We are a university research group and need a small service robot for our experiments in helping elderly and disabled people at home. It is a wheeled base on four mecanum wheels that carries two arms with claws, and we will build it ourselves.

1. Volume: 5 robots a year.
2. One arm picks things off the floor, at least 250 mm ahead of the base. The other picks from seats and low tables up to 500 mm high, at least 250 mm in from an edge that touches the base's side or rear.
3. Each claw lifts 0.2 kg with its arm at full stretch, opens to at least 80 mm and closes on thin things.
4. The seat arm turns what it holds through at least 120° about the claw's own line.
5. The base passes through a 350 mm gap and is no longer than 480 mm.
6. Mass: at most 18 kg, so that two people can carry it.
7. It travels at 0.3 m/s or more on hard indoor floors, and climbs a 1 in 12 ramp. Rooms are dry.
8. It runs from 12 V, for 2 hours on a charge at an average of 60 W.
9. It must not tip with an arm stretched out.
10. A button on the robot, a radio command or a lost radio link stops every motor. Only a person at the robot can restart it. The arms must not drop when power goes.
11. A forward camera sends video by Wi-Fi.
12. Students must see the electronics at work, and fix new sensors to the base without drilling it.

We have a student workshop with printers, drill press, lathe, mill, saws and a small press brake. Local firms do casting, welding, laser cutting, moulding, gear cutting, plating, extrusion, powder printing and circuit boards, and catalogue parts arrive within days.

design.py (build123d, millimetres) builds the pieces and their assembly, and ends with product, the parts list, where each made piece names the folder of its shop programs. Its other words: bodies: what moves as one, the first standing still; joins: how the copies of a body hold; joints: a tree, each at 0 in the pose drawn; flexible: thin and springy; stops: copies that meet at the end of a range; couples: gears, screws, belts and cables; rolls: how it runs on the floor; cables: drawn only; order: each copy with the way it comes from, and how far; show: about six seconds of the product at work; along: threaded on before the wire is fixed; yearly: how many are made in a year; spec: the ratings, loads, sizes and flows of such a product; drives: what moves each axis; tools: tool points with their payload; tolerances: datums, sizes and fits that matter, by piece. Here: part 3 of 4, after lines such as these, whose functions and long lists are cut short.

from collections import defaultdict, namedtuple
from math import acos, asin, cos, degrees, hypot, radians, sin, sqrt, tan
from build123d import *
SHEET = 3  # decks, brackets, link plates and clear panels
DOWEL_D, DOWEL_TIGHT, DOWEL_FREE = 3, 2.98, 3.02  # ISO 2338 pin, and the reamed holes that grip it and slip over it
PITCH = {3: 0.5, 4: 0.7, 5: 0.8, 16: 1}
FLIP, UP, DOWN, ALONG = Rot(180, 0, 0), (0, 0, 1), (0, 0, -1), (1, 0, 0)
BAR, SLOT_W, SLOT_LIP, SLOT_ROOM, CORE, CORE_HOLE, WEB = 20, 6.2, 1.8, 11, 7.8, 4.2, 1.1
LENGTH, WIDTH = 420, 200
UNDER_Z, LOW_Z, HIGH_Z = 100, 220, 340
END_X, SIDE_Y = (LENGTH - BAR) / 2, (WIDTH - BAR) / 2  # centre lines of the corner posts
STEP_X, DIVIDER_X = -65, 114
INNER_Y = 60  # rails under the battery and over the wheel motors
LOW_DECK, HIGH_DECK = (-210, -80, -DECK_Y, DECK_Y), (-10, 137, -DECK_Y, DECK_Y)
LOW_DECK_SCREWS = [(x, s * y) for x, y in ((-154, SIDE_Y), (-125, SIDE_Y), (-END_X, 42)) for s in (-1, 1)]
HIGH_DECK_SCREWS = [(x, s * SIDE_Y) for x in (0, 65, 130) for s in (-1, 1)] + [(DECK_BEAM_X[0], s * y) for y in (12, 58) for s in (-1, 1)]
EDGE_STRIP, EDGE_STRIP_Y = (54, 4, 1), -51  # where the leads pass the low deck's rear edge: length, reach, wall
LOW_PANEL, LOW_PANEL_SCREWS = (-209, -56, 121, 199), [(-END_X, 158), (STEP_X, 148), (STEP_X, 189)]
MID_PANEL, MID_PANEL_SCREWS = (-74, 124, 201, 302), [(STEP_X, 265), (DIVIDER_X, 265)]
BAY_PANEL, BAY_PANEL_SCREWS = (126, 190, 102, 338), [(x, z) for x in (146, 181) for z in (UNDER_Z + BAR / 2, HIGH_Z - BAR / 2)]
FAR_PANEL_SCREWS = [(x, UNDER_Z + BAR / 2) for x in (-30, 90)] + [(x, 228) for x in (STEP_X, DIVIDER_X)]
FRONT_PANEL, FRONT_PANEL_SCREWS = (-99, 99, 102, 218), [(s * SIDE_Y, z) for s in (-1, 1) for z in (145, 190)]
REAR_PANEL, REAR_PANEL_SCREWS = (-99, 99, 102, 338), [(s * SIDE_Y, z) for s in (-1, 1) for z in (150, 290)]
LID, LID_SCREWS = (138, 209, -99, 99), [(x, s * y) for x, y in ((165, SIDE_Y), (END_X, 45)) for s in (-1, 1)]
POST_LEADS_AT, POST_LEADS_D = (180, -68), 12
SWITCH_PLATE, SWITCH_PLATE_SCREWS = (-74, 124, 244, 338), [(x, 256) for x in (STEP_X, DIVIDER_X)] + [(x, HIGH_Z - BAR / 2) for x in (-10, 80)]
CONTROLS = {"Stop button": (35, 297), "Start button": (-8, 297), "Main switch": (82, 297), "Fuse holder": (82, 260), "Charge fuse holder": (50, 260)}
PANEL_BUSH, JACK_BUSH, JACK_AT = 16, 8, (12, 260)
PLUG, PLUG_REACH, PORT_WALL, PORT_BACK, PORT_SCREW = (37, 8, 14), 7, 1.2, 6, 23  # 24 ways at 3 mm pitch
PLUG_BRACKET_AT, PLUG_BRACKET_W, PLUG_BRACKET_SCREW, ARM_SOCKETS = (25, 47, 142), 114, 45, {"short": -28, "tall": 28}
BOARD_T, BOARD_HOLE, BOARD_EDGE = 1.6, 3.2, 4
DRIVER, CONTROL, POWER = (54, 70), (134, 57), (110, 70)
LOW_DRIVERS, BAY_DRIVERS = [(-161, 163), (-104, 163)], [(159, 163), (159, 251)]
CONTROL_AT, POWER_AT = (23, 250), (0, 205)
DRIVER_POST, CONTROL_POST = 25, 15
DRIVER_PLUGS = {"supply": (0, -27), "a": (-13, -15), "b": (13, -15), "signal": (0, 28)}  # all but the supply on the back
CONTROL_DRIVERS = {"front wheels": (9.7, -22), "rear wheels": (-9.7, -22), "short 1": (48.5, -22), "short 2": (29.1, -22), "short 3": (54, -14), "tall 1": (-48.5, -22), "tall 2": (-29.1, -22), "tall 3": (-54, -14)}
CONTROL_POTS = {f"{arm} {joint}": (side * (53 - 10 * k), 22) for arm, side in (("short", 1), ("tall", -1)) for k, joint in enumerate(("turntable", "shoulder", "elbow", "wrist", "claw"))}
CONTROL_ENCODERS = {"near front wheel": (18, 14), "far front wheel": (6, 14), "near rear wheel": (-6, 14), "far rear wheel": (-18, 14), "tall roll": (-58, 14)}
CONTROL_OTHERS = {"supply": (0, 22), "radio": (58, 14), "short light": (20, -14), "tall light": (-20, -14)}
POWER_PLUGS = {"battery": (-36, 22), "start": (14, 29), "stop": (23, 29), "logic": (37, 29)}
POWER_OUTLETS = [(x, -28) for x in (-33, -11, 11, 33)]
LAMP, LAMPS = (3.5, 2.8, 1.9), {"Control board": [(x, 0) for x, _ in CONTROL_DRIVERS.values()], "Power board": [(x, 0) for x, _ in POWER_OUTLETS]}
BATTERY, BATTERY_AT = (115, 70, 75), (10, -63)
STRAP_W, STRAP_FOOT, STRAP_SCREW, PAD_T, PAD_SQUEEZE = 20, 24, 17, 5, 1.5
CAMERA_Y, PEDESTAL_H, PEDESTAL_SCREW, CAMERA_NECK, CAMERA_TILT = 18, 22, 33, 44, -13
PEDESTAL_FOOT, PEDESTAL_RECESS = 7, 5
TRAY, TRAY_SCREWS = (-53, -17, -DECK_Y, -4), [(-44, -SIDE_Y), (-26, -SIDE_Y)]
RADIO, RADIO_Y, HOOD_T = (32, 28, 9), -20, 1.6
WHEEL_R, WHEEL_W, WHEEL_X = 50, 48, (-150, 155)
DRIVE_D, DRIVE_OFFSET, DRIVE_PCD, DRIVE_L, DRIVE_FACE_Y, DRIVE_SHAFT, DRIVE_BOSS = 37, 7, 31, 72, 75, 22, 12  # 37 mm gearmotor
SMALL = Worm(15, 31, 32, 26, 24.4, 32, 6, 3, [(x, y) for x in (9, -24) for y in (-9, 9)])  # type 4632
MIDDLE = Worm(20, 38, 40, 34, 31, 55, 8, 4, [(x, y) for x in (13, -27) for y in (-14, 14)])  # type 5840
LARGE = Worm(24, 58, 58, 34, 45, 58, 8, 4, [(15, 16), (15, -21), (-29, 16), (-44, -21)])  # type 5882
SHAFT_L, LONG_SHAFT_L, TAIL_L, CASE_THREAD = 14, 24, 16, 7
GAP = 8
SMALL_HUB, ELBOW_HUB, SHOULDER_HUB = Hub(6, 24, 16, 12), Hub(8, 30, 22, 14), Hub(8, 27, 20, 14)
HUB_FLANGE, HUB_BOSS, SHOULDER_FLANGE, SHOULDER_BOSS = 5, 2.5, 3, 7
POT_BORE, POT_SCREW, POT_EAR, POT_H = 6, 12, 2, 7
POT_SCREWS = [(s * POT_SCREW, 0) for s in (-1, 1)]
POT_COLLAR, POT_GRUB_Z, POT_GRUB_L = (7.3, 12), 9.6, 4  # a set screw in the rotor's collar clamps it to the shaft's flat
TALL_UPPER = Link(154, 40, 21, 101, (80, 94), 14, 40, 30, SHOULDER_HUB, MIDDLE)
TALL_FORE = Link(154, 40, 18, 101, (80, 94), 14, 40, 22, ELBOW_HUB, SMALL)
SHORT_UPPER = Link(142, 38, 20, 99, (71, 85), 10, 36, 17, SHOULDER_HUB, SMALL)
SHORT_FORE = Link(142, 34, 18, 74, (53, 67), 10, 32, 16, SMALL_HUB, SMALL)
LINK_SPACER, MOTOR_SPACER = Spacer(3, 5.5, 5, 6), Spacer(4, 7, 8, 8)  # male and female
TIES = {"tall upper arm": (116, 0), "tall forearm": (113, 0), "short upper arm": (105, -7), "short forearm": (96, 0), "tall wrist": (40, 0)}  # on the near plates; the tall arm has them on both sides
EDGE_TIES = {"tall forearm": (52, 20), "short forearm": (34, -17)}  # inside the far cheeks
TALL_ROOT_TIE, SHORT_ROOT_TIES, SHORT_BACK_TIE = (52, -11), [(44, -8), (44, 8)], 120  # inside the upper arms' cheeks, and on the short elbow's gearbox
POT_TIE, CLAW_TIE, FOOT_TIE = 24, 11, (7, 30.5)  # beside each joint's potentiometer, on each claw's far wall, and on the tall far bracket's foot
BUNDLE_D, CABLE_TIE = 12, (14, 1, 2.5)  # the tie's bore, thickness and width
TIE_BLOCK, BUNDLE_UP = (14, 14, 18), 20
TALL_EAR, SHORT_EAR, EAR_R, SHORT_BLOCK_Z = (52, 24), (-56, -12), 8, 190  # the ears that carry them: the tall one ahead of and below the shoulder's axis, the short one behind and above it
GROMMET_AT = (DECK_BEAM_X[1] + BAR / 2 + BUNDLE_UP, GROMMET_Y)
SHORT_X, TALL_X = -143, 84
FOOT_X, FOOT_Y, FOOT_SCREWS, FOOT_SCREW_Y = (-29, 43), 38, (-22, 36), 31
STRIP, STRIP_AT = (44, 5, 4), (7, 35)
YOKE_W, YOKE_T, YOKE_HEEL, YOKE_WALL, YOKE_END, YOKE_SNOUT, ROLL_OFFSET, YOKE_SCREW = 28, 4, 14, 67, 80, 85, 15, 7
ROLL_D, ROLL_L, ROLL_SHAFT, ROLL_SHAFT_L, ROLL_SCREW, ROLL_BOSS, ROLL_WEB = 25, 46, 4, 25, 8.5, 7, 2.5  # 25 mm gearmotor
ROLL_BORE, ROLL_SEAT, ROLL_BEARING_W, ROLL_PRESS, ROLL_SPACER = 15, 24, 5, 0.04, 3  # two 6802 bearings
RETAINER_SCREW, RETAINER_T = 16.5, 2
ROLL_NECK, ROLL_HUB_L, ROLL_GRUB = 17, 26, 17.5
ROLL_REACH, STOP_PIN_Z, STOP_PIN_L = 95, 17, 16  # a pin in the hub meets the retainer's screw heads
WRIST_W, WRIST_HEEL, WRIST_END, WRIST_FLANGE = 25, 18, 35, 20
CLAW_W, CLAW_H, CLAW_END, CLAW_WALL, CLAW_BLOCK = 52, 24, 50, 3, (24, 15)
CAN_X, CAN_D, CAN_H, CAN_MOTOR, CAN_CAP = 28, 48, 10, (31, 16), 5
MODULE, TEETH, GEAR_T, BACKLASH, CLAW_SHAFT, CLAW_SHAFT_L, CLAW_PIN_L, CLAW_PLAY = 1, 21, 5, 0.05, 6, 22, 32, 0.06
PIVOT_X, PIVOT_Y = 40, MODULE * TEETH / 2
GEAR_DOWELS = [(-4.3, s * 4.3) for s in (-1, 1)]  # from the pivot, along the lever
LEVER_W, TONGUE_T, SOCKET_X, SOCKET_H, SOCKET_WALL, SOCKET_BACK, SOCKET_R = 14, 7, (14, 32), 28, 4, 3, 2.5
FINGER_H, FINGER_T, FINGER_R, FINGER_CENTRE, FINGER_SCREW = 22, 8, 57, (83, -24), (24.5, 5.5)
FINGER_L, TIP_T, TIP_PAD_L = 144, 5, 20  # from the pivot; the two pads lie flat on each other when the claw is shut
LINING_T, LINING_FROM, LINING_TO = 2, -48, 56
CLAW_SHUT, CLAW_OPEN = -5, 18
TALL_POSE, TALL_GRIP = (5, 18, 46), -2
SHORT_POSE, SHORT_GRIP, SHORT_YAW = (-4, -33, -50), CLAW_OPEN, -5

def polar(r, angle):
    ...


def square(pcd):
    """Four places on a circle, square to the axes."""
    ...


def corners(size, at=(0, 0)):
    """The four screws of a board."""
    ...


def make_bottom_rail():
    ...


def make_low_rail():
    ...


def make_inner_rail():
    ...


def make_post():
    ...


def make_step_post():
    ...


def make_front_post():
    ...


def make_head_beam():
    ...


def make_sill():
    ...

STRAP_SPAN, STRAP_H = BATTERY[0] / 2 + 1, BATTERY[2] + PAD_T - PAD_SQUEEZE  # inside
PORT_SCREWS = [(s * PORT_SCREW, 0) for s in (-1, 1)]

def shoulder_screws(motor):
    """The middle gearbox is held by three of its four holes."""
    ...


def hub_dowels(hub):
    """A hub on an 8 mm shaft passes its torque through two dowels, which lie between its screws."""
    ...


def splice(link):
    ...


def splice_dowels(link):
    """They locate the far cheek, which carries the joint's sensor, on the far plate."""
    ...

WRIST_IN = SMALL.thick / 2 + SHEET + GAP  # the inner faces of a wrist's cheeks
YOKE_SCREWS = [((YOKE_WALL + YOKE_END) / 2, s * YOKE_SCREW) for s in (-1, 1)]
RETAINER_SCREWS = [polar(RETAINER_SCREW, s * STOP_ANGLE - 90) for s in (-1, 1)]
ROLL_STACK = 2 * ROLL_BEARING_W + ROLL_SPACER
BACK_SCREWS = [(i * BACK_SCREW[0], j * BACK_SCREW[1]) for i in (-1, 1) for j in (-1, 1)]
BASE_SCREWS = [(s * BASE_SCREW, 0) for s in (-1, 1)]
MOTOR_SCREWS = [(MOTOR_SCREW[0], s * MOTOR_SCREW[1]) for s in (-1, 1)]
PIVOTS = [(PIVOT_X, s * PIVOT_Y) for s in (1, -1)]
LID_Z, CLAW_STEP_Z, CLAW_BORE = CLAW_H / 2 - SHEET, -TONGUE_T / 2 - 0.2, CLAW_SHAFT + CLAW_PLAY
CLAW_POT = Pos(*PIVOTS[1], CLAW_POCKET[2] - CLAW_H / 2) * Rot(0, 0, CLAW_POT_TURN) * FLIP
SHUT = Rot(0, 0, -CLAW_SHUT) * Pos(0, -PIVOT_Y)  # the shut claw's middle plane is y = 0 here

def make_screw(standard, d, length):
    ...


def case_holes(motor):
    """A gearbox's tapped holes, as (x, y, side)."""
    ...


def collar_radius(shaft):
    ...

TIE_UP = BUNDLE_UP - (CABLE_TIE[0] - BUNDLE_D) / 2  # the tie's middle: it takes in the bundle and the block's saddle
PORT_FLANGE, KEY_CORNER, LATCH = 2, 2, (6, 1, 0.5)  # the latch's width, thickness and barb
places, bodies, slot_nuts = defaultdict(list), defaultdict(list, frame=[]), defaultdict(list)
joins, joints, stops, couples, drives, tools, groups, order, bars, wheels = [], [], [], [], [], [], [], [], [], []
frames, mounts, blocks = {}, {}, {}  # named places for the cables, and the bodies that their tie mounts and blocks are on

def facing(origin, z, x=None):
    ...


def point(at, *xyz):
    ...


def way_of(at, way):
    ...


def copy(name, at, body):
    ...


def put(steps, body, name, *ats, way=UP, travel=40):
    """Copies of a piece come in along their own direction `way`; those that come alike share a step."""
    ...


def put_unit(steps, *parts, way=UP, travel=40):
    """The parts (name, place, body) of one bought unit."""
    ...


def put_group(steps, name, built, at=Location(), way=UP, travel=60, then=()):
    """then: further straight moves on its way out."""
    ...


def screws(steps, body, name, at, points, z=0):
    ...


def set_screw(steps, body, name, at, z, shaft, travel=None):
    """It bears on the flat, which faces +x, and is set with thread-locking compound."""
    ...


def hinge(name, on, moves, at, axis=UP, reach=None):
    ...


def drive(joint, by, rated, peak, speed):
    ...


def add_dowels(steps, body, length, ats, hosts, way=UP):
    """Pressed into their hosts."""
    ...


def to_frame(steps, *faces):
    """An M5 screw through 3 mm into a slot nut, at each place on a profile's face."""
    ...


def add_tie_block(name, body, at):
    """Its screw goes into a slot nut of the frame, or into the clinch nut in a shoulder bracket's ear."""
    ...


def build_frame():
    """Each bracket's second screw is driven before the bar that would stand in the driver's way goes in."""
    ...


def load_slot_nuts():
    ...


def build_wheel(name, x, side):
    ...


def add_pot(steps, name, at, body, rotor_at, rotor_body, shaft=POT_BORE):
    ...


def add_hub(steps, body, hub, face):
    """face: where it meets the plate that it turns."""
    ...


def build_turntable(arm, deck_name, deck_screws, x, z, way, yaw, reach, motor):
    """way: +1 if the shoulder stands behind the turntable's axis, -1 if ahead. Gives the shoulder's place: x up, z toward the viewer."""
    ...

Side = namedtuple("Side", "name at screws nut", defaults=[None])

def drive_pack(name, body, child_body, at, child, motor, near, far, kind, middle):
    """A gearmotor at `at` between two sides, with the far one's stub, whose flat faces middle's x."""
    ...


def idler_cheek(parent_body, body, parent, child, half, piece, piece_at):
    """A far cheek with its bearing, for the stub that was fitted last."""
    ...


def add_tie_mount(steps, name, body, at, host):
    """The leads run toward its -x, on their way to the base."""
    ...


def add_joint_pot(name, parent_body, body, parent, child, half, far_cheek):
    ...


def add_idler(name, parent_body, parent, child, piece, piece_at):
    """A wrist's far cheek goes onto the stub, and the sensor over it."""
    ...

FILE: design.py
def build_shoulder(arm, at, upper, motor, way):
    body, half = arm + " turntable", motor.thick / 2
    near, far = at * Pos(0, 0, half) * Rot(0, 0, 90), at * Pos(0, 0, -half) * Rot(0, 0, 90) * Rot(0, 180, 0)
    held = lambda web, side: [web * Pos(side * x, -y, SHEET) for x, y in shoulder_screws(motor)]
    title, tall = arm.capitalize(), motor is LARGE
    ear = at * (Pos(-TALL_EAR[1], -TALL_EAR[0], -half) if tall else Pos(-SHORT_EAR[1], SHORT_EAR[0], half + SHEET) * Rot(0, 0, 90))
    nut = ear * Pos(0, 0, -SHEET) * FLIP
    brackets = Side(title + " bracket", near, held(near, -way), None if tall else nut), Side(title + " far bracket", far, held(far, way), nut if tall else None)
    built = drive_pack(arm + " shoulder", body, arm + " upper arm", at * Rot(0, 0, -90 * way), upper, motor, *brackets, "Large worm" if tall else "Long worm", at)
    put_group(order, arm + " shoulder", built)
    top = frames[body]
    screws(order, body, "Button M4x8", top, [(x, s * FOOT_SCREW_Y) for x in FOOT_SCREWS for s in (-1, 1)], SHEET)
    frames[arm + " light"] = top * Pos(STRIP_AT[0], -way * STRIP_AT[1], SHEET)
    joins.append([*put(order, body, "Light strip", frames[arm + " light"], travel=10), title + " bracket-1", "glue"])
    add_tie_block(body, body, ear)
    if tall:
        add_tie_mount(order, "tall foot", body, top * Pos(*FOOT_TIE, SHEET) * Rot(0, 0, 180), title + " far bracket-1")


def build_link(title, link, joint, parent_body, body, parent, at, half, next_joint, next_body, next_at, next_hub):
    """parent: the gearmotor that turns this link; half: half its thickness."""
    out = half + SHEET + GAP
    root_tie = lambda side: at * facing((*TALL_ROOT_TIE, side * out), (0, 0, -side), (0, 1, 0))
    if link.hub is SHOULDER_HUB:
        near_cheek, pinned, hub = [], [], at * Pos(0, 0, out + SHEET)
        host = put(near_cheek, body, title + " cheek", at * Pos(0, 0, out))
        for k, tie in enumerate([root_tie(1)] if link is TALL_UPPER else [at * Pos(*p, out) * FLIP for p in SHORT_ROOT_TIES], 1):
            add_tie_mount(near_cheek, f"{body} root {k}", body, tie, *host)
        add_dowels(pinned, body, SHOULDER_FLANGE + SHEET, [hub * Pos(*p, -SHEET) for p in hub_dowels(link.hub)], put(pinned, body, "Shoulder hub", hub), DOWN)
        put_group(near_cheek, joint + " hub", pinned, hub, travel=15)
        screws(near_cheek, body, "Button M3x6", hub, square(link.hub.pcd), SHOULDER_FLANGE)
        put_group(order, title + " cheek", near_cheek, at, travel=25)
        set_screw(order, body, "Set screw M3x4", hub, SHOULDER_FLANGE + SHOULDER_BOSS / 2, link.hub.bore)
    else:
        put(order, body, title + " cheek", at * Pos(0, 0, out), travel=25)
        screws(order, body, "Button M3x8", at, square(link.hub.pcd), out + SHEET)
    far_cheek = idler_cheek(parent_body, body, parent, at, half, title + " far cheek", at * Pos(0, 0, -out - SHEET))
    if body in EDGE_TIES:
        add_tie_mount(far_cheek, body + " edge", body, at * Pos(*EDGE_TIES[body], -out), title + " far cheek-1")
    if link is TALL_UPPER:
        add_tie_mount(far_cheek, body + " root 2", body, root_tie(-1), title + " far cheek-1")
    motor, inner = at * Pos(link.length, 0), link.motor.thick / 2
    held = lambda face: [face * Pos(x, y, inner + SHEET) for x, y in link.motor.holes]
    kind = "Middle worm" if link.motor is MIDDLE else "Small worm"
    plates = Side(title + " plate", at * Pos(0, 0, inner), held(motor)), Side(title + " far plate", at * Pos(0, 0, -inner - SHEET), held(motor * FLIP))
    built = drive_pack(next_joint, body, next_body, motor, next_at, link.motor, *plates, kind, motor)
    add_hub(built, next_body, next_hub, next_at * Pos(0, 0, inner + SHEET + GAP))
    add_tie_mount(built, body, body, at * Pos(*TIES[body], inner + SHEET), title + " plate-1")
    if link in (TALL_UPPER, TALL_FORE):
        add_tie_mount(built, body + " far", body, at * Pos(*TIES[body], -inner - SHEET) * FLIP, title + " far plate-1")
    if link is SHORT_UPPER:
        add_tie_mount(built, body + " back", body, at * facing((SHORT_BACK_TIE, -link.motor.width / 2, 0), (0, -1, 0), ALONG), drives[-1]["by"][0])
    # The far cheek is dowelled and screwed to the plates on the bench; its bearing then guides them onto the stub
    gap = round(half - inner + GAP)
    for face in (at, at * FLIP):
        put(built, body, "Long spacer" if gap > GAP else "Spacer", *[face * Pos(x, y, inner + SHEET) for x, y in splice(link)], travel=LINK_SPACER.stud + 2)
    add_dowels(built, body, gap + 2 * SHEET, [at * FLIP * Pos(x, y, inner) for x, y in splice_dowels(link)], [title + " far plate-1"])
    put_group(built, title + " far cheek", far_cheek, at, DOWN, 20)
    screws(built, body, "Button M3x8", at * FLIP, splice(link), out + SHEET)
    put_group(order, title + " core", built, at, DOWN, 80)
    screws(order, body, "Button M3x8", at, splice(link), out + SHEET)
    add_joint_pot(joint, parent_body, body, parent, at, half, title + " far cheek")
    frames[body] = at
    return motor


def add_inserts(steps, body, host, *ats):
    for insert in put(steps, body, "Insert", *ats, travel=10):
        joins.append([insert, *host, "press"])  # knurled, and melted in with a hot iron


def claw_shell(body, at, built):
    """The base goes onto the back plate, which `built` already holds."""
    base, rear = [], at * Plane.YZ.location * FLIP
    host = put(base, body, "Claw base", at)
    add_inserts(base, body, host, *[rear * Pos(*p, -SHEET) for p in BASE_SCREWS], *[at * CLAW_POT * Pos(p) for p in POT_SCREWS])
    put_group(built, body + " base", base, at, ALONG, 15)
    screws(built, body, "Countersunk M3x8", rear, BASE_SCREWS)


def add_finger(body, lever, finger):
    prong = []
    outward = lambda y: [lever * facing((FINGER_SCREW[0], y, s * FINGER_SCREW[1]), (0, 1, 0)) for s in (-1, 1)]
    host = put(prong, body, finger, lever)
    add_inserts(prong, body, host, *outward(LEVER_W / 2 - SOCKET_WALL))
    rubber = put(prong, body, "Lining", lever * Pos(FINGER_CENTRE) * Rot(0, 0, 90 - LINING_TO), travel=25)
    rubber += put(prong, body, "Tip pad", lever * SHUT * Pos(FINGER_L, LINING_T) * Rot(90, 0, 0), travel=10)
    joins.extend([piece, *host, "glue"] for piece in rubber)
    put_group(order, body + " prong", prong, lever, ALONG, 20)
    put(order, body, "Button M3x8", *outward(LEVER_W / 2), travel=10)

def build_claw(arm, body, at, grip, finger, far):
    """Each gear is dowelled to its lever, and each lever set-screwed to its shaft, so that the drive has no lost motion. far: the sign of y on its far side."""
    name, gears, sides = arm + " claw", [], []
    for side, (x, y), moves in zip((1, -1), PIVOTS, (arm + " driven finger", arm + " idle finger")):
        pivot = at * Pos(x, y) * Rot(0, 0, side * grip)
        lever, built = pivot * Rot(90 - 90 * side, 0, 0), []
        host = put(built, moves, "Finger lever", lever)
        gears += put(built, moves, "Claw gear", pivot * Pos(0, 0, TONGUE_T / 2) * Rot(0, 0, 90), travel=15)
        add_dowels(built, moves, 10, [pivot * Pos(*p, TONGUE_T / 2 + GEAR_T - 10) for p in GEAR_DOWELS], [*host, gears[-1]])
        put_group(order, moves, built, at, travel=30)
        hinge(name if side > 0 else moves, body, moves, pivot, (0, 0, side), (CLAW_SHUT - grip, CLAW_OPEN - grip))
        sides.append((pivot, lever, moves))
    (driven, _, driven_body), (idle, _, idle_body) = sides
    put(order, idle_body, "Claw pin", idle * Pos(0, 0, CLAW_H / 2 - CLAW_PIN_L - 0.2), travel=30)
    put(order, body, "Claw lid", at * Pos(0, 0, LID_Z), travel=15)
    cap = at * Pos(CAN_X, 0, CLAW_H / 2 + CAN_H + CAN_MOTOR[1])
    by = put_unit(order, ("Claw motor", at, body), ("Claw motor shaft", driven * Pos(0, 0, CLAW_H / 2) * FLIP, driven_body), ("Claw motor cap", cap, body), travel=30)
    screws(order, body, "Cap M3x30", at * FLIP, MOTOR_SCREWS, CLAW_H / 2)
    add_pot(order, name, at * CLAW_POT, body, idle * Pos(0, 0, CLAW_POT.position.Z) * FLIP, idle_body)
    for _, lever, moves in sides:
        set_screw(order, moves, "Set screw M4x12", lever, 0, CLAW_SHAFT, travel=SOCKET_X[1])
    for _, lever, moves in sides:
        add_finger(moves, lever, finger)
    couples.append({"follows": idle_body, "drive": name, "ratio": 1, "between": gears[::-1]})
    drive(name, by, 1, 1.5, 12)
    base = f"Claw base-{len(places['Claw base'])}"
    add_tie_mount(order, name, body, at * facing((CLAW_TIE, far * CLAW_W / 2, -SHEET / 2), (0, far, 0), DOWN), base)
    tools.append({"on": base, "at": point(at, PIVOT_X + FINGER_L - TIP_PAD_L / 2, 0, 0), "payload_kg": 0.2})
    frames[name] = at


def build_tall_wrist(parent, at):
    body, built = "tall wrist", []
    roll = at * facing((YOKE_WALL, ROLL_OFFSET, 0), ALONG, UP)
    turning = roll * Rot(0, 0, 90)  # the flat faces the yoke's axis, and the stop pin away from it
    hub = turning * Pos(0, 0, YOKE_SNOUT - YOKE_WALL - ROLL_STACK)
    end = roll * Pos(0, 0, YOKE_SNOUT - YOKE_WALL)
    yoke = put(built, body, "Yoke", at)
    add_inserts(built, body, yoke, *[at * Pos(x, y, -WRIST_IN) * FLIP for x, y in YOKE_SCREWS], *[end * Pos(p) for p in RETAINER_SCREWS])
    for sleeve in put(built, body, "Yoke sleeve", *[at * Pos(*p, WRIST_IN) for p in square(SMALL_HUB.pcd)], travel=10):
        joins.append([sleeve, *yoke, "press"])
    add_tie_mount(built, "roll motor", body, at * Pos(*TIES[body], WRIST_IN) * FLIP, *yoke)
    by = put_unit(built, ("Roll motor", roll, body), ("Roll motor shaft", turning, "tall hand"), way=DOWN, travel=30)
    screws(built, body, "Button M3x6", roll, [(-ROLL_SCREW, 0), (ROLL_SCREW, 0)], ROLL_WEB)
    for z in (0, ROLL_BEARING_W + ROLL_SPACER):
        if z:
            put(built, body, "Bearing spacer", hub * Pos(0, 0, ROLL_BEARING_W), travel=25)
        rings = put_unit(built, ("Roll bearing", hub * Pos(0, 0, z), body), ("Roll bearing inner", hub * Pos(0, 0, z), "tall hand"), travel=25)
        joins.extend([[rings[0], *yoke, "press"], [rings[1], "Roll hub-1", "glue"]])
    put(built, body, "Retainer", end, travel=20)
    heads = screws(built, body, "Cap M3x6", end, RETAINER_SCREWS, RETAINER_T)
    add_tie_mount(built, body, body, at * Pos(*TIES[body], WRIST_IN + YOKE_T), *yoke)
    put_group(order, "yoke", built, at, travel=YOKE_T, then=[(60, 0, 0)])
    screws(order, body, "Button M3x8", at, square(SMALL_HUB.pcd), WRIST_IN + YOKE_T)
    add_idler(body, "tall forearm", parent, at, "Yoke cheek", at * Pos(0, 0, -WRIST_IN - SHEET))
    screws(order, body, "Button M3x8", at * FLIP, YOKE_SCREWS, WRIST_IN + SHEET)
    claw, built = at * Pos(YOKE_SNOUT - ROLL_STACK + ROLL_HUB_L, ROLL_OFFSET) * Rot(-90, 0, 0), []
    pin = hub * Plane.YZ.location * Pos(0, STOP_PIN_Z, -ROLL_SHAFT / 2 - 0.5) * FLIP
    add_dowels(built, "tall hand", STOP_PIN_L, [pin], put(built, "tall hand", "Roll hub", hub))
    put(built, "tall hand", "Claw back", claw * Plane.YZ.offset(SHEET).location * FLIP, way=DOWN)
    screws(built, "tall hand", "Button M3x8", claw * Plane.YZ.location, square(SMALL_HUB.pcd), SHEET)
    claw_shell("tall hand", claw, built)
    put_group(order, "tall hand", built, roll, travel=30)
    set_screw(order, "tall hand", "Set screw M3x6", hub, ROLL_GRUB, ROLL_SHAFT)
    hinge("tall roll", body, "tall hand", roll, reach=(-ROLL_REACH, ROLL_REACH))
    stops.extend({"joint": "tall roll", "at": s * ROLL_REACH, "between": [f"Dowel {DOWEL_D}x{STOP_PIN_L}-1", head]} for s, head in zip((-1, 1), heads))
    drive("tall roll", by, 0.5, 0.9, 90)
    frames[body], frames["tall hand"] = at, claw
    build_claw("tall", "tall hand", claw, TALL_GRIP, "Blue finger", 1)


def build_short_wrist(parent, at):
    body, built, out = "short wrist", [], WRIST_IN + SHEET
    put(order, body, "Wrist cheek", at * facing((0, 0, out), DOWN, (0, 1, 0)), way=DOWN, travel=30)
    screws(order, body, "Button M3x8", at, square(SMALL_HUB.pcd), out)
    add_idler(body, "short forearm", parent, at, "Wrist far cheek", at * facing((0, 0, -out), UP, (0, -1, 0)))
    claw = at * Pos(WRIST_END, 0) * Rot(90, 0, 0)
    put(built, body, "Claw back", claw * Plane.YZ.offset(SHEET).location * FLIP)
    claw_shell(body, claw, built)
    put_group(order, "short hand", built, claw, ALONG, 20)
    screws(order, body, "Button M3x6", claw * Plane.YZ.location, BACK_SCREWS, SHEET)
    frames[body] = at
    build_claw("short", body, claw, SHORT_GRIP, "Orange finger", -1)


def build_arm(arm, shoulder, motor, way, links, pose, shoulder_reach, build_wrist):
    upper = shoulder * Rot(0, 0, -pose[0])
    fore = upper * Pos(links[0].length, 0) * Rot(0, 0, pose[0] - pose[1])
    wrist = fore * Pos(links[1].length, 0) * Rot(0, 0, pose[1] - pose[2])
    table, upper_arm, forearm, hand = (f"{arm} {part}" for part in ("turntable", "upper arm", "forearm", "wrist"))
    for joint, on, moves, at, bent, reach in ((" shoulder", table, upper_arm, upper, pose[0], shoulder_reach), (" elbow", upper_arm, forearm, fore, pose[1] - pose[0], (-100, 100)), (" wrist", forearm, hand, wrist, pose[2] - pose[1], (-90, 90))):
        hinge(arm + joint, on, moves, at, DOWN, [limit - bent for limit in reach])
    build_shoulder(arm, shoulder, upper, motor, way)
    title = arm.capitalize()
    elbow = build_link(title + " upper", links[0], arm + " shoulder", table, upper_arm, shoulder, upper, motor.thick / 2, arm + " elbow", forearm, fore, links[1].hub)
    last = build_link(title + " fore", links[1], arm + " elbow", upper_arm, forearm, elbow, fore, links[0].motor.thick / 2, hand, hand, wrist, SMALL_HUB)
    build_wrist(last, wrist)


def mount_board(steps, face, name, size, post, parts_out, turn=0):
    """face: the panel's inner face at the board's middle, z outward."""
    spots = corners(size)
    put(steps, "frame", f"Standoff {post}", *[face * Pos(x, y, -post) for x, y in spots], way=DOWN)
    screws(steps, "frame", "Button M3x8", face, spots, SHEET)
    at = face * (Pos(0, 0, -post - BOARD_T) * Rot(0, 0, turn) if parts_out else Pos(0, 0, -post) * Rot(0, 180, 0))
    built = [] if name in LAMPS else steps
    label = put(built, "frame", name, at, way=DOWN if parts_out else UP, travel=15)[0]
    frames[label] = at
    if name in LAMPS:
        for lamp in put(built, "frame", "Signal lamp", *[at * Pos(x, y) * FLIP for x, y in LAMPS[name]], travel=5):
            joins.append([lamp, label, "glue"])  # soldered
        put_group(steps, label + " with lamps", built, at, way=DOWN if parts_out else UP, travel=15)
    screws(steps, "frame", "Button M3x6", face * FLIP, spots, post + BOARD_T)


def side_panel(name, side, fixings, boards=()):
    built, out = [], (0, side, 0)
    label = put(built, "frame", name, Plane.XZ.offset(WIDTH / 2 if side < 0 else -WIDTH / 2 - SHEET).location)[0]
    for (x, z), *board in boards:
        mount_board(built, facing((x, side * WIDTH / 2, z), out, (-side, 0, 0)), *board)
    if boards:
        put_group(order, label + " with boards", built, way=out, travel=50)
    else:
        order.append({"put": [label], "from": list(out), "travel": 20})
    to_frame(order, *[facing((x, side * WIDTH / 2, z), out) for x, z in fixings])


def through_panel(steps, name, nut, at):
    put(steps, "frame", name, at, travel=40)
    put(steps, "frame", nut, at * Pos(0, 0, -SHEET) * FLIP, travel=40)
    frames[name] = at


def fit_battery():
    base = Pos(*BATTERY_AT, UNDER_Z + BAR)
    put(order, "frame", "Battery", base)
    strap, built = Pos(BATTERY_AT[0], -INNER_Y, UNDER_Z + BAR), []
    host = put(built, "frame", "Battery strap", strap)
    joins.append([*put(built, "frame", "Battery pad", strap * Pos(0, 0, STRAP_H - PAD_T), way=DOWN, travel=10), *host, "glue"])
    put_group(order, "battery strap", built, travel=90, then=[(0, INNER_Y, 0)])
    for s in (-1, 1):
        to_frame(order, strap * Pos(s * (STRAP_SPAN + STRAP_SCREW), 0))
    frames["Battery"] = base


def fit_camera_and_radio():
    foot, built = Pos(STEP_X, CAMERA_Y, HIGH_Z), []
    put(built, "frame", "Camera pedestal", foot)
    head = foot * Pos(0, 0, PEDESTAL_H + CAMERA_NECK) * Rot(0, CAMERA_TILT, 0)
    put_unit(built, ("Camera stand", foot * Pos(0, 0, PEDESTAL_H), "frame"), ("Camera", head, "frame"))  # its stiff ball joint is aimed by hand, and drawn fixed
    screws(built, "frame", "Button M5x25", foot * FLIP, [(0, 0)], -PEDESTAL_RECESS)
    put_group(order, "camera", built)
    to_frame(order, *[foot * Pos(0, s * PEDESTAL_SCREW) for s in (-1, 1)])
    tray = put(order, "frame", "Radio tray", Pos(0, 0, HIGH_Z))
    to_frame(order, *[Pos(x, y, HIGH_Z) for x, y in TRAY_SCREWS])
    radio = Pos((TRAY[0] + TRAY[1]) / 2, RADIO_Y, HIGH_Z + SHEET)
    joins.append([*put(order, "frame", "Radio", radio, way=(0, -1, 0), travel=30), *tray, "glue"])
    frames["Camera stand"], frames["Radio"] = foot * Pos(0, 0, PEDESTAL_H), radio


def fit_boards():
    for side in (-1, 1):
        side_panel("Low panel", side, LOW_PANEL_SCREWS, [(at, "Driver board", DRIVER, DRIVER_POST, True) for at in LOW_DRIVERS])
        side_panel("Bay panel", side, BAY_PANEL_SCREWS, [(at, "Driver board", DRIVER, DRIVER_POST, True, turn) for at, turn in zip(BAY_DRIVERS, (0, 180))])
    side_panel("Middle panel", -1, MID_PANEL_SCREWS, [(CONTROL_AT, "Control board", CONTROL, CONTROL_POST, False)])
    rear, built = Plane.YZ.offset(LENGTH / 2).location, []
    put(built, "frame", "Rear panel", rear)
    mount_board(built, rear * Pos(POWER_AT), "Power board", POWER, DRIVER_POST, False)
    put_group(order, "rear panel", built, rear)
    to_frame(order, *[rear * Pos(p) for p in REAR_PANEL_SCREWS])
    for z, host in ((HIGH_Z - BAR / 2, "Top rail-1"), (LOW_Z, "Post-2"), (UNDER_Z + BAR / 2, "Bottom rail-1")):
        add_tie_mount(order, host, "frame", facing((END_X + 1, -WIDTH / 2, z), (0, -1, 0), UP), host)


def fit_arm_sockets():
    built, face = [], facing(PLUG_BRACKET_AT, (0, 1, 0), ALONG)
    put(built, "frame", "Plug bracket", face)
    for arm, x in ARM_SOCKETS.items():
        frames[arm + " socket"] = face * Pos(x, 0, SHEET)
        put(built, "frame", "Arm socket", frames[arm + " socket"], travel=10)
        screws(built, "frame", "Button M3x6", frames[arm + " socket"], PORT_SCREWS, PORT_FLANGE)
    put_group(order, "arm sockets", built)
    to_frame(order, *[Pos(PLUG_BRACKET_AT[0] + s * PLUG_BRACKET_SCREW, SIDE_Y, UNDER_Z + BAR) for s in (-1, 1)])


def fit_switch_plate():
    built, far = [], (0, 1, 0)
    outside = lambda x, z: facing((x, WIDTH / 2 + SHEET, z), far, ALONG)
    put(built, "frame", "Switch plate", Plane.XZ.offset(-WIDTH / 2 - SHEET).location)
    for name, at in CONTROLS.items():
        through_panel(built, name, "Panel nut", outside(*at))
    through_panel(built, "Charge socket", "Socket nut", outside(*JACK_AT))
    put_group(order, "switch plate", built, way=far)
    to_frame(order, *[facing((x, WIDTH / 2, z), far) for x, z in SWITCH_PLATE_SCREWS])


def close_panels():
    """The far side and the front are closed last: every plug and tie is reached through their openings."""
    for k, arm in enumerate(ARM_SOCKETS, 1):
        joins.append([*put(order, "frame", "Arm plug", frames[arm + " socket"], travel=20), f"Arm socket-{k}", "snap"])
    for name, (body, block) in blocks.items():
        tie = copy("Cable tie", frames[name + " block"] * facing((-CABLE_TIE[2] / 2, 0, TIE_UP), ALONG, UP), body)
        order.append({"put": [tie], "in_place": "tied"})
        joins.append([tie, block, "tie"])
    fit_switch_plate()
    side_panel("Far panel", 1, FAR_PANEL_SCREWS)
    put(order, "frame", "Front panel", Plane.YZ.offset(-LENGTH / 2 - SHEET).location, way=DOWN)
    to_frame(order, *[facing((-LENGTH / 2, y, z), (-1, 0, 0)) for y, z in FRONT_PANEL_SCREWS])


def fit_lid():
    built = []
    lid = put(built, "frame", "Lid", Pos(0, 0, HIGH_Z))
    for name, at in (("Grommet", GROMMET_AT), ("Small grommet", POST_LEADS_AT)):
        joins.append([*put(built, "frame", name, Pos(*at, HIGH_Z), travel=10), *lid, "snap"])
    put_group(order, "lid", built, travel=35)
    to_frame(order, *[Pos(x, y, HIGH_Z) for x, y in LID_SCREWS])


build_frame()
for end, wheel_x in zip(("front", "rear"), WHEEL_X):
    for flank, wheel_side in (("near", -1), ("far", 1)):
        build_wheel(f"{flank} {end} wheel", wheel_x, wheel_side)
fit_battery()
fit_arm_sockets()
fit_lid()
short_shoulder = build_turntable("short", "Low deck", LOW_DECK_SCREWS, SHORT_X, LOW_Z, -1, SHORT_YAW, 90, MIDDLE)
joins.append([*put(order, "frame", "Edge strip", Pos(LOW_DECK[1], EDGE_STRIP_Y, LOW_Z), way=ALONG, travel=10), "Low deck-1", "glue"])
tall_shoulder = build_turntable("tall", "High deck", HIGH_DECK_SCREWS, TALL_X, HIGH_Z, 1, 0, 150, LARGE)
fit_camera_and_radio()
fit_boards()
build_arm("short", short_shoulder, MIDDLE, -1, (SHORT_UPPER, SHORT_FORE), SHORT_POSE, (-100, 10), build_short_wrist)
# At 50 degrees back the tall elbow's motor meets the shoulder's gearbox; the arm reaches that side by its turntable
build_arm("tall", tall_shoulder, LARGE, 1, (TALL_UPPER, TALL_FORE), TALL_POSE, (-48, 90), build_tall_wrist)
close_panels()
load_slot_nuts()

# ---------------------------------------------------------------- harness
# 12 V rail: battery (162 Wh, 30 A peak) > 25 A fuse > main switch > power board, in 2.5 mm2. The charge socket branches off behind that fuse, through a 5 A fuse of its own.
# 12 V motor rail, 15 A with every motor at its rating and 28 A with all at their limits: the power board's 30 A relay > four outlets fused at 15 A > two driver boards each, in 1.5 mm2.
# 5 V rail, 1 A: a 1.1 A resettable fuse, which also guards the stop loop > the power board's converter > control board > potentiometers, encoders, light strips, radio and, through the radio, the camera.
# Stop: the start button pulls in a small relay, which holds itself through the stop button and feeds the big relay's coil and the resistor that charges the rail before that closes.
# The button, a stop by radio or a lost link drops the small relay: that opens the big one and the charging path, and grounds the bridges' enable line, so every motor brakes. Only the start button starts it again.
# Each driver board has two MOSFET bridges. Each limits its motor's current to that of the peak torque, and reports it to the control board. Each motor has a red and a black core of 0.5 mm2:
#   board 1, near front and far front wheel, 1.3 A each, limit 3.3     board 4, near rear and far rear wheel, 1.3 A each, limit 3.3
#   board 2, short turntable and shoulder, 1.2 A each, 1.7             board 3, tall turntable and shoulder, 1.7 A each, 2.7
#   board 5, short elbow and short wrist, 0.7 A each, 1                board 8, tall elbow 1.2 A, 1.7; tall wrist 0.7 A, 1
#   board 6, short claw 0.2 A, 0.3; one bridge spare                   board 7, tall roll 0.3 A, 0.55; tall claw 0.2 A, 0.3
# An eight-core lead joins each driver to the control board, and a six-core lead the power board; that and the buttons' leads are 0.22 mm2. Each turntable, shoulder, elbow, wrist and claw
# has a potentiometer with a three-core lead, and each encoder a four-core lead, to its own plug there. In an arm's plug the sensors share the 5 V and ground ways.
# A broken core takes a potentiometer's reading out of its travel, which stops the arm. The roll's encoder only counts: at each start it finds its zero on a stop, by the rise of its current.
# The worms lock themselves, so there are no brakes. The controller keeps the arms off each other, the frame and the camera.
# Each loop has slack for its joint's whole range and lies in one smooth curve
cables = []
RED, DARK, ORANGE = "#b0242c rubber", "black rubber", "#d8552c rubber"
MOTOR_LEAD, LIGHT_LEAD, BUTTON_LEAD, SENSOR_LEAD, SIGNAL_LEAD, LOGIC_LEAD, SUPPLY_LEAD, BATTERY_LEAD = 1.8, 1.2, 1.4, 2, 2.8, 4, 2.8, 3.6
BUNDLE_R, BACK, OUT_Y = BUNDLE_D / 2 - SENSOR_LEAD, (-1, 0, 0), (0, 1, 0)
frames["frame"] = Location()


def on(name, xyz, way=None, body=None):
    """A cable's station in the named place's coordinates; without a way, it runs on toward its neighbours."""
    body = body or (name if name in bodies else "frame")
    return [body, point(frames[name], *xyz), way and way_of(frames[name], way)]


def via(*points):
    return [on("frame", p) for p in points]


def reverse(stations):
    return [[body, at, way and [-v for v in way]] for body, at, way in stations[::-1]]


def smoothed(stations):
    through = []
    for k, (body, at, way) in enumerate(stations):
        if not way:
            before, after = Vector(at) - Vector(stations[k - 1][1]), Vector(stations[k + 1][1]) - Vector(at)
            way = [round(v, 3) for v in (before.normalized() + after.normalized()).normalized()]
        through.append([body, at, way])
    return through


def lead(d, finish, *stations):
    cables.append({"d": d, "finish": finish, "through": smoothed(stations)})


def pair(d, *stations):
    """A red and a black core side by side: one behind the other along the links, and level at the plugs."""
    for finish, side in ((RED, -1), (DARK, 1)):
        through = []
        for body, at, way in smoothed(stations):
            across = Vector(ALONG if abs(way[1]) > 0.8 else OUT_Y)
            across = (across - Vector(way) * across.dot(Vector(way))).normalized()
            through.append([body, [round(v, 3) for v in Vector(at) + across * side * d / 2], way])
        cables.append({"d": d, "finish": finish, "through": through})


def plug(name, at, back=False):
    """The last stations of a lead that is plugged into a board."""
    face, out = (0, -1) if back else (BOARD_T, 1)
    return [on(name, (*at, face + 11 * out), (0, 0, -out)), on(name, (*at, face), (0, 0, -out))]


def driver(number, socket):
    return plug(f"Driver board-{number}", DRIVER_PLUGS[socket], back=True)


def control(at):
    return plug("Control board-1", at)


def terminal(number, side):
    """Round the end of a driver board into its supply terminal."""
    name, x, y = f"Driver board-{number}", 5 * side, DRIVER_PLUGS["supply"][1]
    return [on(name, (x, y - 14, -14), UP), on(name, (x, y - 14, -5.5), UP), on(name, (x, y - 3, 5.5), OUT_Y), on(name, (x, y, 5.5), OUT_Y)]


def motor_tail(joint, motor, body):
    return on(joint + " motor", (-motor.back - motor.can_l, 0, 0), BACK, body)


def pot_tail(joint, body, side=1):
    return on(joint + " sensor", (0, 9 * side, POT_H - 1.5), (0, side, 0), body)


def tied(name, across=0, up=3):
    """Through a tie mount."""
    return [on(name + " tie", (x, across, up), BACK, mounts[name]) for x in (5, -5)]


def strapped(name):
    """The middle of a bundle, through its tie block."""
    return [on(name + " block", (s * TIE_BLOCK[0] / 2, 0, BUNDLE_UP), BACK, blocks[name][0]) for s in (1, -1)]


def bundled(middle, slot):
    """One lead of a bundle; slot: its place in the first tie block's section."""
    through, last = [], None
    for body, at, way in smoothed(middle):
        way = Vector(way)
        if last and last.cross(way).length > 0.001:
            slot = slot.rotate(Axis((0, 0, 0), last.cross(way)), last.get_angle(way))
        through.append([body, [round(v, 3) for v in Vector(at) + slot], list(way)])
        last = way
    return through


def bundle_slots(name, count):
    """One in the middle and the rest round it."""
    ring = [Vector(way_of(frames[name + " block"], (0, *polar(1, 360 * k / (count - 1))))) * BUNDLE_R for k in range(count - 1)]
    return iter([Vector()] + ring)


def pot_lead(joint, body):
    """From a joint's potentiometer round into the tie mount beside it."""
    return [pot_tail(joint, body, -1), on(joint + " sensor", (POT_TIE / 2, -19, 4.5), ALONG, body), *tied(joint + " sensor")]


def claw_tails(claw, body, far):
    """The first stations of a claw's motor lead, and of its sensor lead, which is tied to the far wall and comes round to join it."""
    cap = on(claw, (CAN_X - 8, 0, CLAW_H / 2 + CAN_H + CAN_MOTOR[1] + CAN_CAP - 1), UP, body)
    under = [on(claw, (18, 3 * far - 4, -16), body=body), on(claw, (CLAW_TIE, far * 21, -17), body=body)]
    return [cap], [pot_tail(claw, body, -1), *under, *tied(claw), on(claw, (8, far * 24, 32), body=body)]


def arm_plug(arm):
    """Gives the means to take a lead through the arm's plug: pairs in its upper row, sensor leads in its lower one."""
    socket, rows = arm + " socket", {pair: (-2, iter(range(-15, 16, 6))), lead: (2, iter(range(-14, 15, 7)))}

    def through(kind, size, outside, inside):
        y, ways = rows[kind]
        x, back = next(ways), PORT_FLANGE + PLUG[2]
        kind(*size, *outside, on(socket, (x, -30, back + 16 + y)), on(socket, (x, y, back), DOWN))
        kind(*size, on(socket, (x, y, -PORT_BACK), DOWN), on(socket, (x, -16, -PORT_BACK - 18 - y)), *inside)

    return lambda *route: through(pair, route[:1], *route[1:]), lambda finish, *route: through(lead, (SENSOR_LEAD, finish), *route)


def wire_supply():
    power, battery = "Power board-1", lambda y, z: on("Battery", (BATTERY[0] / 2, y, z), ALONG)
    behind = lambda name, x, depth, y=0: [on(name, (x, y, -depth - 12), UP), on(name, (x, y, -depth), UP)]
    x, y = POWER_PLUGS["battery"]
    lead(BATTERY_LEAD, RED, battery(22, 62), *via((98, -14, 200)), *behind("Fuse holder", 3.5, 34))
    lead(BATTERY_LEAD, RED, *reverse(behind("Fuse holder", -3.5, 34, -2)), *via((78, 42, 280)), *behind("Main switch", -3.5, 30))
    lead(BATTERY_LEAD, RED, *reverse(behind("Main switch", 3.5, 30)), *via((112, 42, 276)), *plug(power, (x + 3.6, y)))
    lead(BATTERY_LEAD, DARK, battery(28, 62), *via((120, 5, 205)), *plug(power, (x - 3.6, y)))
    lead(BATTERY_LEAD, RED, *reverse(behind("Fuse holder", -3.5, 34, 2)), *via((62, 41, 259)), *behind("Charge fuse holder", -3.5, 34))
    lead(MOTOR_LEAD, RED, *reverse(behind("Charge fuse holder", 3.5, 34)), *via((46, 45, 250), (24, 54, 250)), *behind("Charge socket", 1.5, 13))
    lead(MOTOR_LEAD, DARK, battery(28, 56), *via((84, -8, 190), (30, 42, 240)), *behind("Charge socket", -1.5, 13))
    pair(BUTTON_LEAD, *reverse(behind("Stop button", 0, 30)), *via((52, 40, 272), (120, 0, 244)), *plug(power, POWER_PLUGS["stop"]))
    pair(BUTTON_LEAD, *reverse(behind("Start button", 0, 30)), *via((14, 40, 268), (120, -6, 238)), *plug(power, POWER_PLUGS["start"]))
    lead(LOGIC_LEAD, DARK, *reverse(plug(power, POWER_PLUGS["logic"])), *via((100, -40, 262), (40, -52, 272)), *control(CONTROL_OTHERS["supply"]))
    runs = ((7, 8, [(140, 30, 150)]), (6, 5, [(110, 20, 140), (-70, 30, 132)]), (2, 1, [(110, -10, 140), (-70, -15, 132)]), (3, 4, [(140, -30, 150)]))
    for outlet, (first, second, way) in zip(POWER_OUTLETS, runs):
        pair(SUPPLY_LEAD, *reverse(plug(power, outlet)), *via(*way), *terminal(first, -1))
        start, end = reverse(terminal(first, 1)), terminal(second, 1)
        middle = (Vector(start[-1][1]) + Vector(end[0][1])) / 2
        pair(SUPPLY_LEAD, *start, *via((middle.X, middle.Y * 0.6, middle.Z + 2)), *end)


def wire_signals():
    """They hang in loops under the control board."""
    runs = {
        "front wheels": (1, [(-5, -54, 212), (-70, -45, 207), (-140, -42, 188)]),
        "short 1": (2, [(-40, -54, 212), (-85, -45, 196)]),
        "short 2": (5, [(-20, -50, 210), (-30, 0, 212), (-58, 32, 196), (-140, 42, 184)]),
        "short 3": (6, [(-28, -45, 222), (-34, 10, 216), (-80, 40, 198)]),
        "rear wheels": (4, [(48, -52, 214), (95, -54, 210), (140, -46, 220)]),
        "tall 1": (3, [(80, -54, 208), (95, -58, 160), (125, -50, 165), (145, -46, 188)]),
        "tall 2": (8, [(64, -50, 216), (110, 0, 212), (145, 42, 222)]),
        "tall 3": (7, [(78, -52, 218), (115, 10, 195), (145, 42, 190)]),
    }
    for name, (number, way) in runs.items():
        lead(SIGNAL_LEAD, ORANGE, *reverse(control(CONTROL_DRIVERS[name])), *via(*way), *driver(number, "signal"))
    socket = lambda x: (x, RADIO[1] / 2, RADIO[2] / 2)
    lead(SIGNAL_LEAD, DARK, on("Radio", socket(6), OUT_Y), *via((-31, 14, 330), (-42, -8, 306), (-36, -38, 280)), *control(CONTROL_OTHERS["radio"]))
    loop = via((-72, -20, 364), (-91, -26, 338), (-78, -8, 312), (-46, 18, 310), (-41, 27, 334))
    lead(3, DARK, on("Camera stand", (0, -19, 9), (0, -1, 0)), *loop, on("Radio", socket(-6), (0, -1, 0)))


def wire_wheels():
    tail = lambda wheel, x: on(wheel, (x, DRIVE_OFFSET + 13, 6 - DRIVE_L), OUT_Y, "frame")
    for side, flank, socket in ((-1, "near", "a"), (1, "far", "b")):
        front, rear = flank + " front wheel", flank + " rear wheel"
        pair(MOTOR_LEAD, tail(front, 4), *via((WHEEL_X[0], 16 * side, 115), (WHEEL_X[0] - 10, -35, 146)), *driver(1, socket))
        lead(SENSOR_LEAD, DARK, tail(front, -4), *via((WHEEL_X[0] + 12, 16 * side, 125), (-70, 8 * side, 172), (-34, 4 * side - 12, 206), (-5, -40, 256)), *control(CONTROL_ENCODERS[front]))
        lead(SENSOR_LEAD, DARK, tail(rear, 4 * side), *via((WHEEL_X[1] - 15, 16 * side, 125), (95, 8 * side - 10, 215), (45, -42, 260)), *control(CONTROL_ENCODERS[rear]))
        # the rear motors' leads leave by the lid and run down the corner post
        x, y, post = POST_LEADS_AT[0] + 1.4 * side, POST_LEADS_AT[1], END_X + 1 + 1.4 * side
        down = [on("frame", (post, -WIDTH / 2 - 3, z), DOWN) for z in (HIGH_Z - 2, LOW_Z, UNDER_Z + 2)]
        over = [on("frame", (x, y, HIGH_Z - 12), UP), on("frame", (x, y, HIGH_Z + 6), UP), *via((post - 10, -86, HIGH_Z + 16))]
        under = via((post, -88, UNDER_Z - 14), (post - 10, 16 * side - 14, UNDER_Z - 11), (WHEEL_X[1] + 14, 16 * side, UNDER_Z - 10))
        pair(MOTOR_LEAD, *reverse(driver(4, socket)), *via((x - 8, -52, 300)), *over, *down, *under, *reverse([tail(rear, -4 * side)]))

def wire_tall_arm():
    upper, fore, wrist, hand, table = "tall upper arm", "tall forearm", "tall wrist", "tall hand", "tall turntable"
    slots, (cores, sensor) = bundle_slots(table, 11), arm_plug("tall")
    # The turntable's loop lies flat over the lid, and is long enough to go round the shoulder either way
    loop = [on(table, (86, 12, 2)), on(table, (98, 46, -5)), *via((170, 80, 352), (155, 50, 352), (157, 12, 355), (157, -11, 361)), on("frame", (*GROMMET_AT, HIGH_Z + 6), DOWN)]
    middle = [*strapped(table), *loop, *strapped("tall frame"), *via((150, -14, 282)), on("frame", (122, 26, 222), (-3, 3, -2))]
    drop = lambda: bundled(middle, next(slots))

    def shoulder_loop(side, y):
        """From the tie mount inside the near or far cheek."""
        z = 20 * side + y
        return [*tied(f"{upper} root {1 if side > 0 else 2}", side * y), on(upper, (62 + y, -48, z)), on(upper, (44 + y, -86 - y, z / 2)), on(table, (88, z / -6, 56)), *drop()]

    def root(side, y):
        """Between the spacers, and round into that tie mount."""
        return [on(upper, (78, y, 24 * side), BACK), on(upper, (61 - y, y + 5, 24.5 * side)), *shoulder_loop(side, -y)]

    def near_side(y):
        """From the wrist's loop on. The elbow's loop has a bight inside the forearm's fork, which pays out when the arm bends away from it."""
        forearm = [on(fore, (146, -48 + y, 21)), on(fore, (130, -14 + y, 20.5)), *tied(fore, y), on(fore, (76, y, 20), BACK)]
        bight = [on(fore, (65, y, 6)), on(fore, (55, y - 4, -17)), on(fore, (44, y - 14, 2)), on(fore, (34, y - 27, 19)), on(fore, (8, y - 40, 23))]
        return [*forearm, *bight, on(upper, (139, -20 + y, 25)), *tied(upper, y), *root(1, y)]

    def far_side(y):
        return [*tied(upper + " far", -y), *root(-1, y)]

    def left_loop(y):
        return [*tied(fore + " edge", y), on(fore, (12, 46 + y, -24)), on(upper, (138, 24 + y, -24.5))]

    to_control = lambda at, z: [*via((50, 0, 205), (CONTROL_AT[0] + at[0] / -2 + 20, -38, z)), *control(at)]
    cap, pot = claw_tails("tall claw", hand, 1)
    roll_loop = lambda v: [on(hand, (4 - v, v, 58 - v)), on(hand, (-22, v - 12, 56 - v)), on(wrist, (62 + v, 46, 36)), on(wrist, (60 + v, 16 - v, 40)), *tied(wrist, 1 - v), on(wrist, (24, -28 - v, 30))]
    cores(MOTOR_LEAD, [*cap, *roll_loop(0), *near_side(-1)], [*via((100, 20, 178), (148, 35, 164)), *driver(7, "b")])
    sensor(DARK, [*pot, *roll_loop(3), *near_side(-3)], to_control(CONTROL_POTS["tall claw"], 258))

    def roll(x, y):
        tail = on(wrist, (YOKE_WALL - ROLL_L + x, ROLL_OFFSET - 10, 0), (0, -1, 0))
        return [tail, on(wrist, (32 + x, -9, 2)), on(wrist, (56, -5, 12)), *tied("roll motor", y), on(wrist, (23, -32 - y, 20))]

    cores(MOTOR_LEAD, [*roll(6, -1), *near_side(1)], [*via((104, 16, 172), (160, 32, 160)), *driver(7, "a")])
    sensor(DARK, [*roll(3, 2), *near_side(3)], to_control(CONTROL_ENCODERS["tall roll"], 246))
    edge = [motor_tail(wrist, SMALL, fore), on(fore, (79, 12, -5)), on(fore, (70, 24, -16))]
    cores(MOTOR_LEAD, [*edge, *left_loop(1.5), *far_side(3)], [*via((100, 14, 215)), *driver(8, "b")])
    elbow = [motor_tail("tall elbow", MIDDLE, upper), on(upper, (51, 7, -6)), on(upper, (49, 6, -20))]
    cores(MOTOR_LEAD, [*elbow, *shoulder_loop(-1, 1)], [*via((104, 10, 219)), *driver(8, "a")])
    forearm = [on(wrist, (16, -38, -28)), on(fore, (140, -42, -23)), on(fore, (128, -14, -20)), *tied(fore + " far"), on(fore, (76, 2, -21), BACK)]
    sensor(DARK, [*pot_lead(wrist, wrist), *forearm, *left_loop(-1.5), *far_side(-1)], to_control(CONTROL_POTS[wrist], 255))
    sensor(DARK, [*pot_lead("tall elbow", fore), on(fore, (18, -38, -34)), on(upper, (146, -42, -30)), on(upper, (135, -16, -24)), *far_side(-3)], to_control(CONTROL_POTS["tall elbow"], 252))
    shoulder = [*pot_lead("tall shoulder", upper), on(upper, (34, -42, -30)), on(upper, (24, -70, -14)), on(table, (84, 6, 52))]
    sensor(DARK, [*shoulder, *drop()], to_control(CONTROL_POTS["tall shoulder"], 249))
    rise = lambda y: [on(table, (61, y, 16)), on(table, (60, y / 2, 34)), on(table, (69, y / 2 - 3, 48))]
    round_foot = [on(table, (-97, 10, 30)), on(table, (-70, 24, 16)), on(table, (-22, 32, 10)), *tied("tall foot"), on(table, (40, 29, 10))]
    cores(MOTOR_LEAD, [motor_tail("tall shoulder", LARGE, table), *round_foot, *rise(6), *drop()], [*via((100, -4, 180), (158, -30, 170)), *driver(3, "b")])
    light = [on("tall light", (STRIP[0] / 2, 0, 2.5), ALONG, table), on(table, (46, -30, 9))]
    cores(LIGHT_LEAD, [*light, *rise(-10), *drop()], to_control(CONTROL_OTHERS["tall light"], 232))
    pair(MOTOR_LEAD, motor_tail(table, LARGE, "frame"), *via((-44, 0, 278), (-20, -2, 256), (60, -15, 236), (135, -35, 170)), *driver(3, "a"))
    lead(SENSOR_LEAD, DARK, pot_tail(table, "frame"), *via((82, -42, 268)), *control(CONTROL_POTS[table]))


def wire_short_arm():
    upper, fore, wrist, table = "short upper arm", "short forearm", "short wrist", "short turntable"
    slots, (cores, sensor) = bundle_slots(table, 9), arm_plug("short")
    # Past the low deck's edge the bundle hangs in a loop, which the turntable draws up as it turns
    loop = [*via((-92, -50, 276)), on("frame", (STEP_X, -56, LOW_Z), DOWN), *via((STEP_X, -42, 160), (STEP_X, 6, 134), (STEP_X, 52, 150))]
    middle = [*strapped(table), *loop, *strapped("short frame"), *via((-46, 62, 220)), on("frame", (-22, 70, 208), (2, 1, -3))]
    drop = lambda: bundled(middle, next(slots))

    def shoulder_loop(mount, y):
        """From a tie mount inside the near cheek."""
        return [*tied(f"{upper} root {mount}", y), on(upper, (10, -12 + y, 24.5)), on(upper, (-20, -18 + y, 25)), on(upper, (-24 + y, -31, 36)), on(upper, (0, -35, 43 + y))]

    def down_the_back(k):
        """k: its way through the tie mounts, 0 to 3; the pairs take the first two."""
        side, up = (-2, 2)[k % 2], (2, 4)[k // 2]
        return [*tied(upper + " back", side, up), on(upper, (88, -22 - up, side)), on(upper, (68, -23, 16 + side)), *shoulder_loop(1, 2 * k - 3)]

    def elbow_loop(k):
        return [*tied(fore + " edge", 2 * k - 2), on(fore, (14, -36, -32 + 2 * k)), on(upper, (146, -46 + k, -14 + 3 * k)), *down_the_back(k)]

    to_control = lambda at, z: [*via((-6, 4, 200), (-12, -30, z - 16)), *control(at)]
    to_driver = lambda *way: via((-36, 14, 172), *way)
    cap, pot = claw_tails("short claw", wrist, -1)
    wrist_loop = lambda v: [on("short claw", (10, -v, 76 - v), body=wrist), on(wrist, (-14, v - 72, -10)), on(fore, (112, v - 34, -20)), on(fore, (80, v - 19, -21), BACK)]
    cores(MOTOR_LEAD, [*cap, *wrist_loop(0), *elbow_loop(0), *drop()], [*to_driver((-78, 30, 166)), *driver(6, "a")])
    sensor(DARK, [*pot, *wrist_loop(2), *elbow_loop(2), *drop()], to_control(CONTROL_POTS["short claw"], 275))
    cores(MOTOR_LEAD, [motor_tail(wrist, SMALL, fore), on(fore, (66, -11, -4)), on(fore, (54, -21, -14)), *elbow_loop(1), *drop()], [*to_driver((-80, 24, 170), (-150, 38, 150)), *driver(5, "b")])
    sensor(DARK, [*pot_lead("short elbow", fore), on(fore, (16, -34, -28)), on(upper, (142, -40, -10)), *down_the_back(3), *drop()], to_control(CONTROL_POTS["short elbow"], 269))
    over = [on(upper, (32, -36, -34)), on(upper, (60, -40, -4)), on(upper, (46, -40, 30))]
    sensor(DARK, [*pot_lead("short shoulder", upper), *over, *drop()], to_control(CONTROL_POTS["short shoulder"], 266))
    cores(LIGHT_LEAD, [on("short light", (-STRIP[0] / 2, 0, 2.5), BACK, table), on(table, (-24, 44, 22)), on(table, (-10, 44, 48)), *drop()], to_control(CONTROL_OTHERS["short light"], 256))
    across = [on(wrist, (16, -32, -26)), on(wrist, (-2, -38, 8)), on(fore, (116, -14, 20.5)), *tied(fore), on(fore, (50, 0, 20), BACK), on(fore, (22, -26, 20))]
    near = [on(upper, (136, -36, 20)), *tied(upper), on(upper, (84, 0, 22), BACK), on(upper, (66, 2, 23))]
    sensor(RED, [*pot_lead(wrist, wrist), *across, *near, *shoulder_loop(2, 2), *drop()], to_control(CONTROL_POTS[wrist], 272))
    # The shoulder motor's lead comes back to the turntable's axis, and loops over there
    service_loop = [on(table, p) for p in ((-74, 14, 54), (-54, 26, 80), (-22, 24, 106), (-2, 30, 94), (-8, 40, 72))]
    cores(MOTOR_LEAD, [motor_tail("short shoulder", MIDDLE, table), *service_loop, *drop()], [*to_driver((-72, -14, 172)), *driver(2, "b")])
    elbow = [motor_tail("short elbow", SMALL, upper), on(upper, (64, 4, 7)), on(upper, (58, 9, 20))]
    cores(MOTOR_LEAD, [*elbow, *shoulder_loop(2, -2), *drop()], [*to_driver((-84, 20, 166), (-138, 35, 148)), *driver(5, "a")])
    pair(MOTOR_LEAD, motor_tail(table, MIDDLE, "frame"), *via((-38, -4, 190), (-58, -14, 176), (-100, -35, 155)), *driver(2, "a"))
    lead(SENSOR_LEAD, DARK, pot_tail(table, "frame", -1), *via((-132, -28, 178), (-76, -26, 196), (-36, -44, 262)), *control(CONTROL_POTS[table]))


wire_supply()
wire_signals()
wire_wheels()
wire_tall_arm()
wire_short_arm()


def copies(name, piece):
    return [piece.moved(at) for at in places[name]]


def tapped(d, points, z0, z1):
    return [{"male": False, "d": d, "pitch": PITCH[d], "from": [x, y, z0], "to": [x, y, z1]} for x, y in points]


def case_threads(motor):
    half = motor.thick / 2
    return [tapped(motor.screw, [(x, y)], side * half, side * (half - CASE_THREAD))[0] for x, y, side in case_holes(motor)]


def spacer_threads(spacer, length):
    return [{"male": True, "d": spacer.d, "pitch": PITCH[spacer.d], "from": [0, 0, 0], "to": [0, 0, -spacer.stud]}] + tapped(spacer.d, [(0, 0)], length, length - spacer.thread)


def collar_thread(shaft):
    return [{"male": False, "d": 3, "pitch": PITCH[3], "from": [collar_radius(shaft), 0, POT_GRUB_Z], "to": [collar_radius(shaft) - POT_GRUB_L, 0, POT_GRUB_Z]}]


EXTRUDED, SHEET_ALLOY, BAR_ALLOY, STAINLESS = "aluminium 6063-T6", "aluminium 5052-H32", "aluminium 6061-T6", "stainless steel 303"
HUB_STEEL = "alloy steel 42CrMo4"
SILVER, BARE, BLACK = "anodised aluminium", "aluminium", "black paint"
WHEEL_MOTOR = "spur gear motor 37 mm 12 V 15 W 90:1 with Hall encoder"
SMALL_MOTOR = "worm gear motor 4632-370 12 V 8 W 650:1, self-locking"
MIDDLE_MOTOR = "worm gear motor 5840-31ZY 12 V 14 W 670:1, self-locking"
LONG_MOTOR = MIDDLE_MOTOR + ", 24 mm shaft"
LARGE_MOTOR = "worm gear motor 5882-45ZY 12 V 20 W 600:1, self-locking, 24 mm shaft"
SHORT_TABLE_MOTOR, TALL_TABLE_MOTOR = MIDDLE_MOTOR + ", double shaft", LARGE_MOTOR + ", double shaft"
ROLL_MOTOR = "spur gear motor 25 mm 12 V 3 W 280:1 with Hall encoder, 25 mm shaft"
CLAW_MOTOR = "flat gear motor 48 mm 12 V 2 W 1200:1"
POT, TABLE_POT = (f"hollow-shaft potentiometer 10 k, 330 degrees, {shaft} mm D-bore with set-screw collar" for shaft in (POT_BORE, LARGE.shaft))
RING = "ball slewing ring 120 x 70 x 9"
IDLER = "flanged ball bearing F686ZZ 6 x 13 x 5"
AXLE_BEARING = "flanged ball bearing F6803ZZ 17 x 26 x 5"
CAMERA = "USB webcam 5 V 1 W on a ball-joint stand"
BUSH_THREAD = [{"male": True, "d": PANEL_BUSH, "pitch": PITCH[PANEL_BUSH], "from": [0, 0, 0], "to": [0, 0, -10]}]

if __name__ == "__main__":
    assembly = Compound(children=[
        *copies("Sill", make_sill()),  # Sill
        *copies("Inner rail", make_inner_rail()),  # Inner rail
        *copies("Cap M5x25", make_screw("ISO4762", 5, 25)),  # Cap M5x25
        *copies("Front post", make_front_post()),  # Front post
        *copies("Bottom rail", make_bottom_rail()),  # Bottom rail
        *copies("Step post", make_step_post()),  # Step post
        *copies("Post", make_post()),  # Post
        *copies("Low rail", make_low_rail()),  # Low rail
        *copies("Head beam", make_head_beam()),  # Head beam
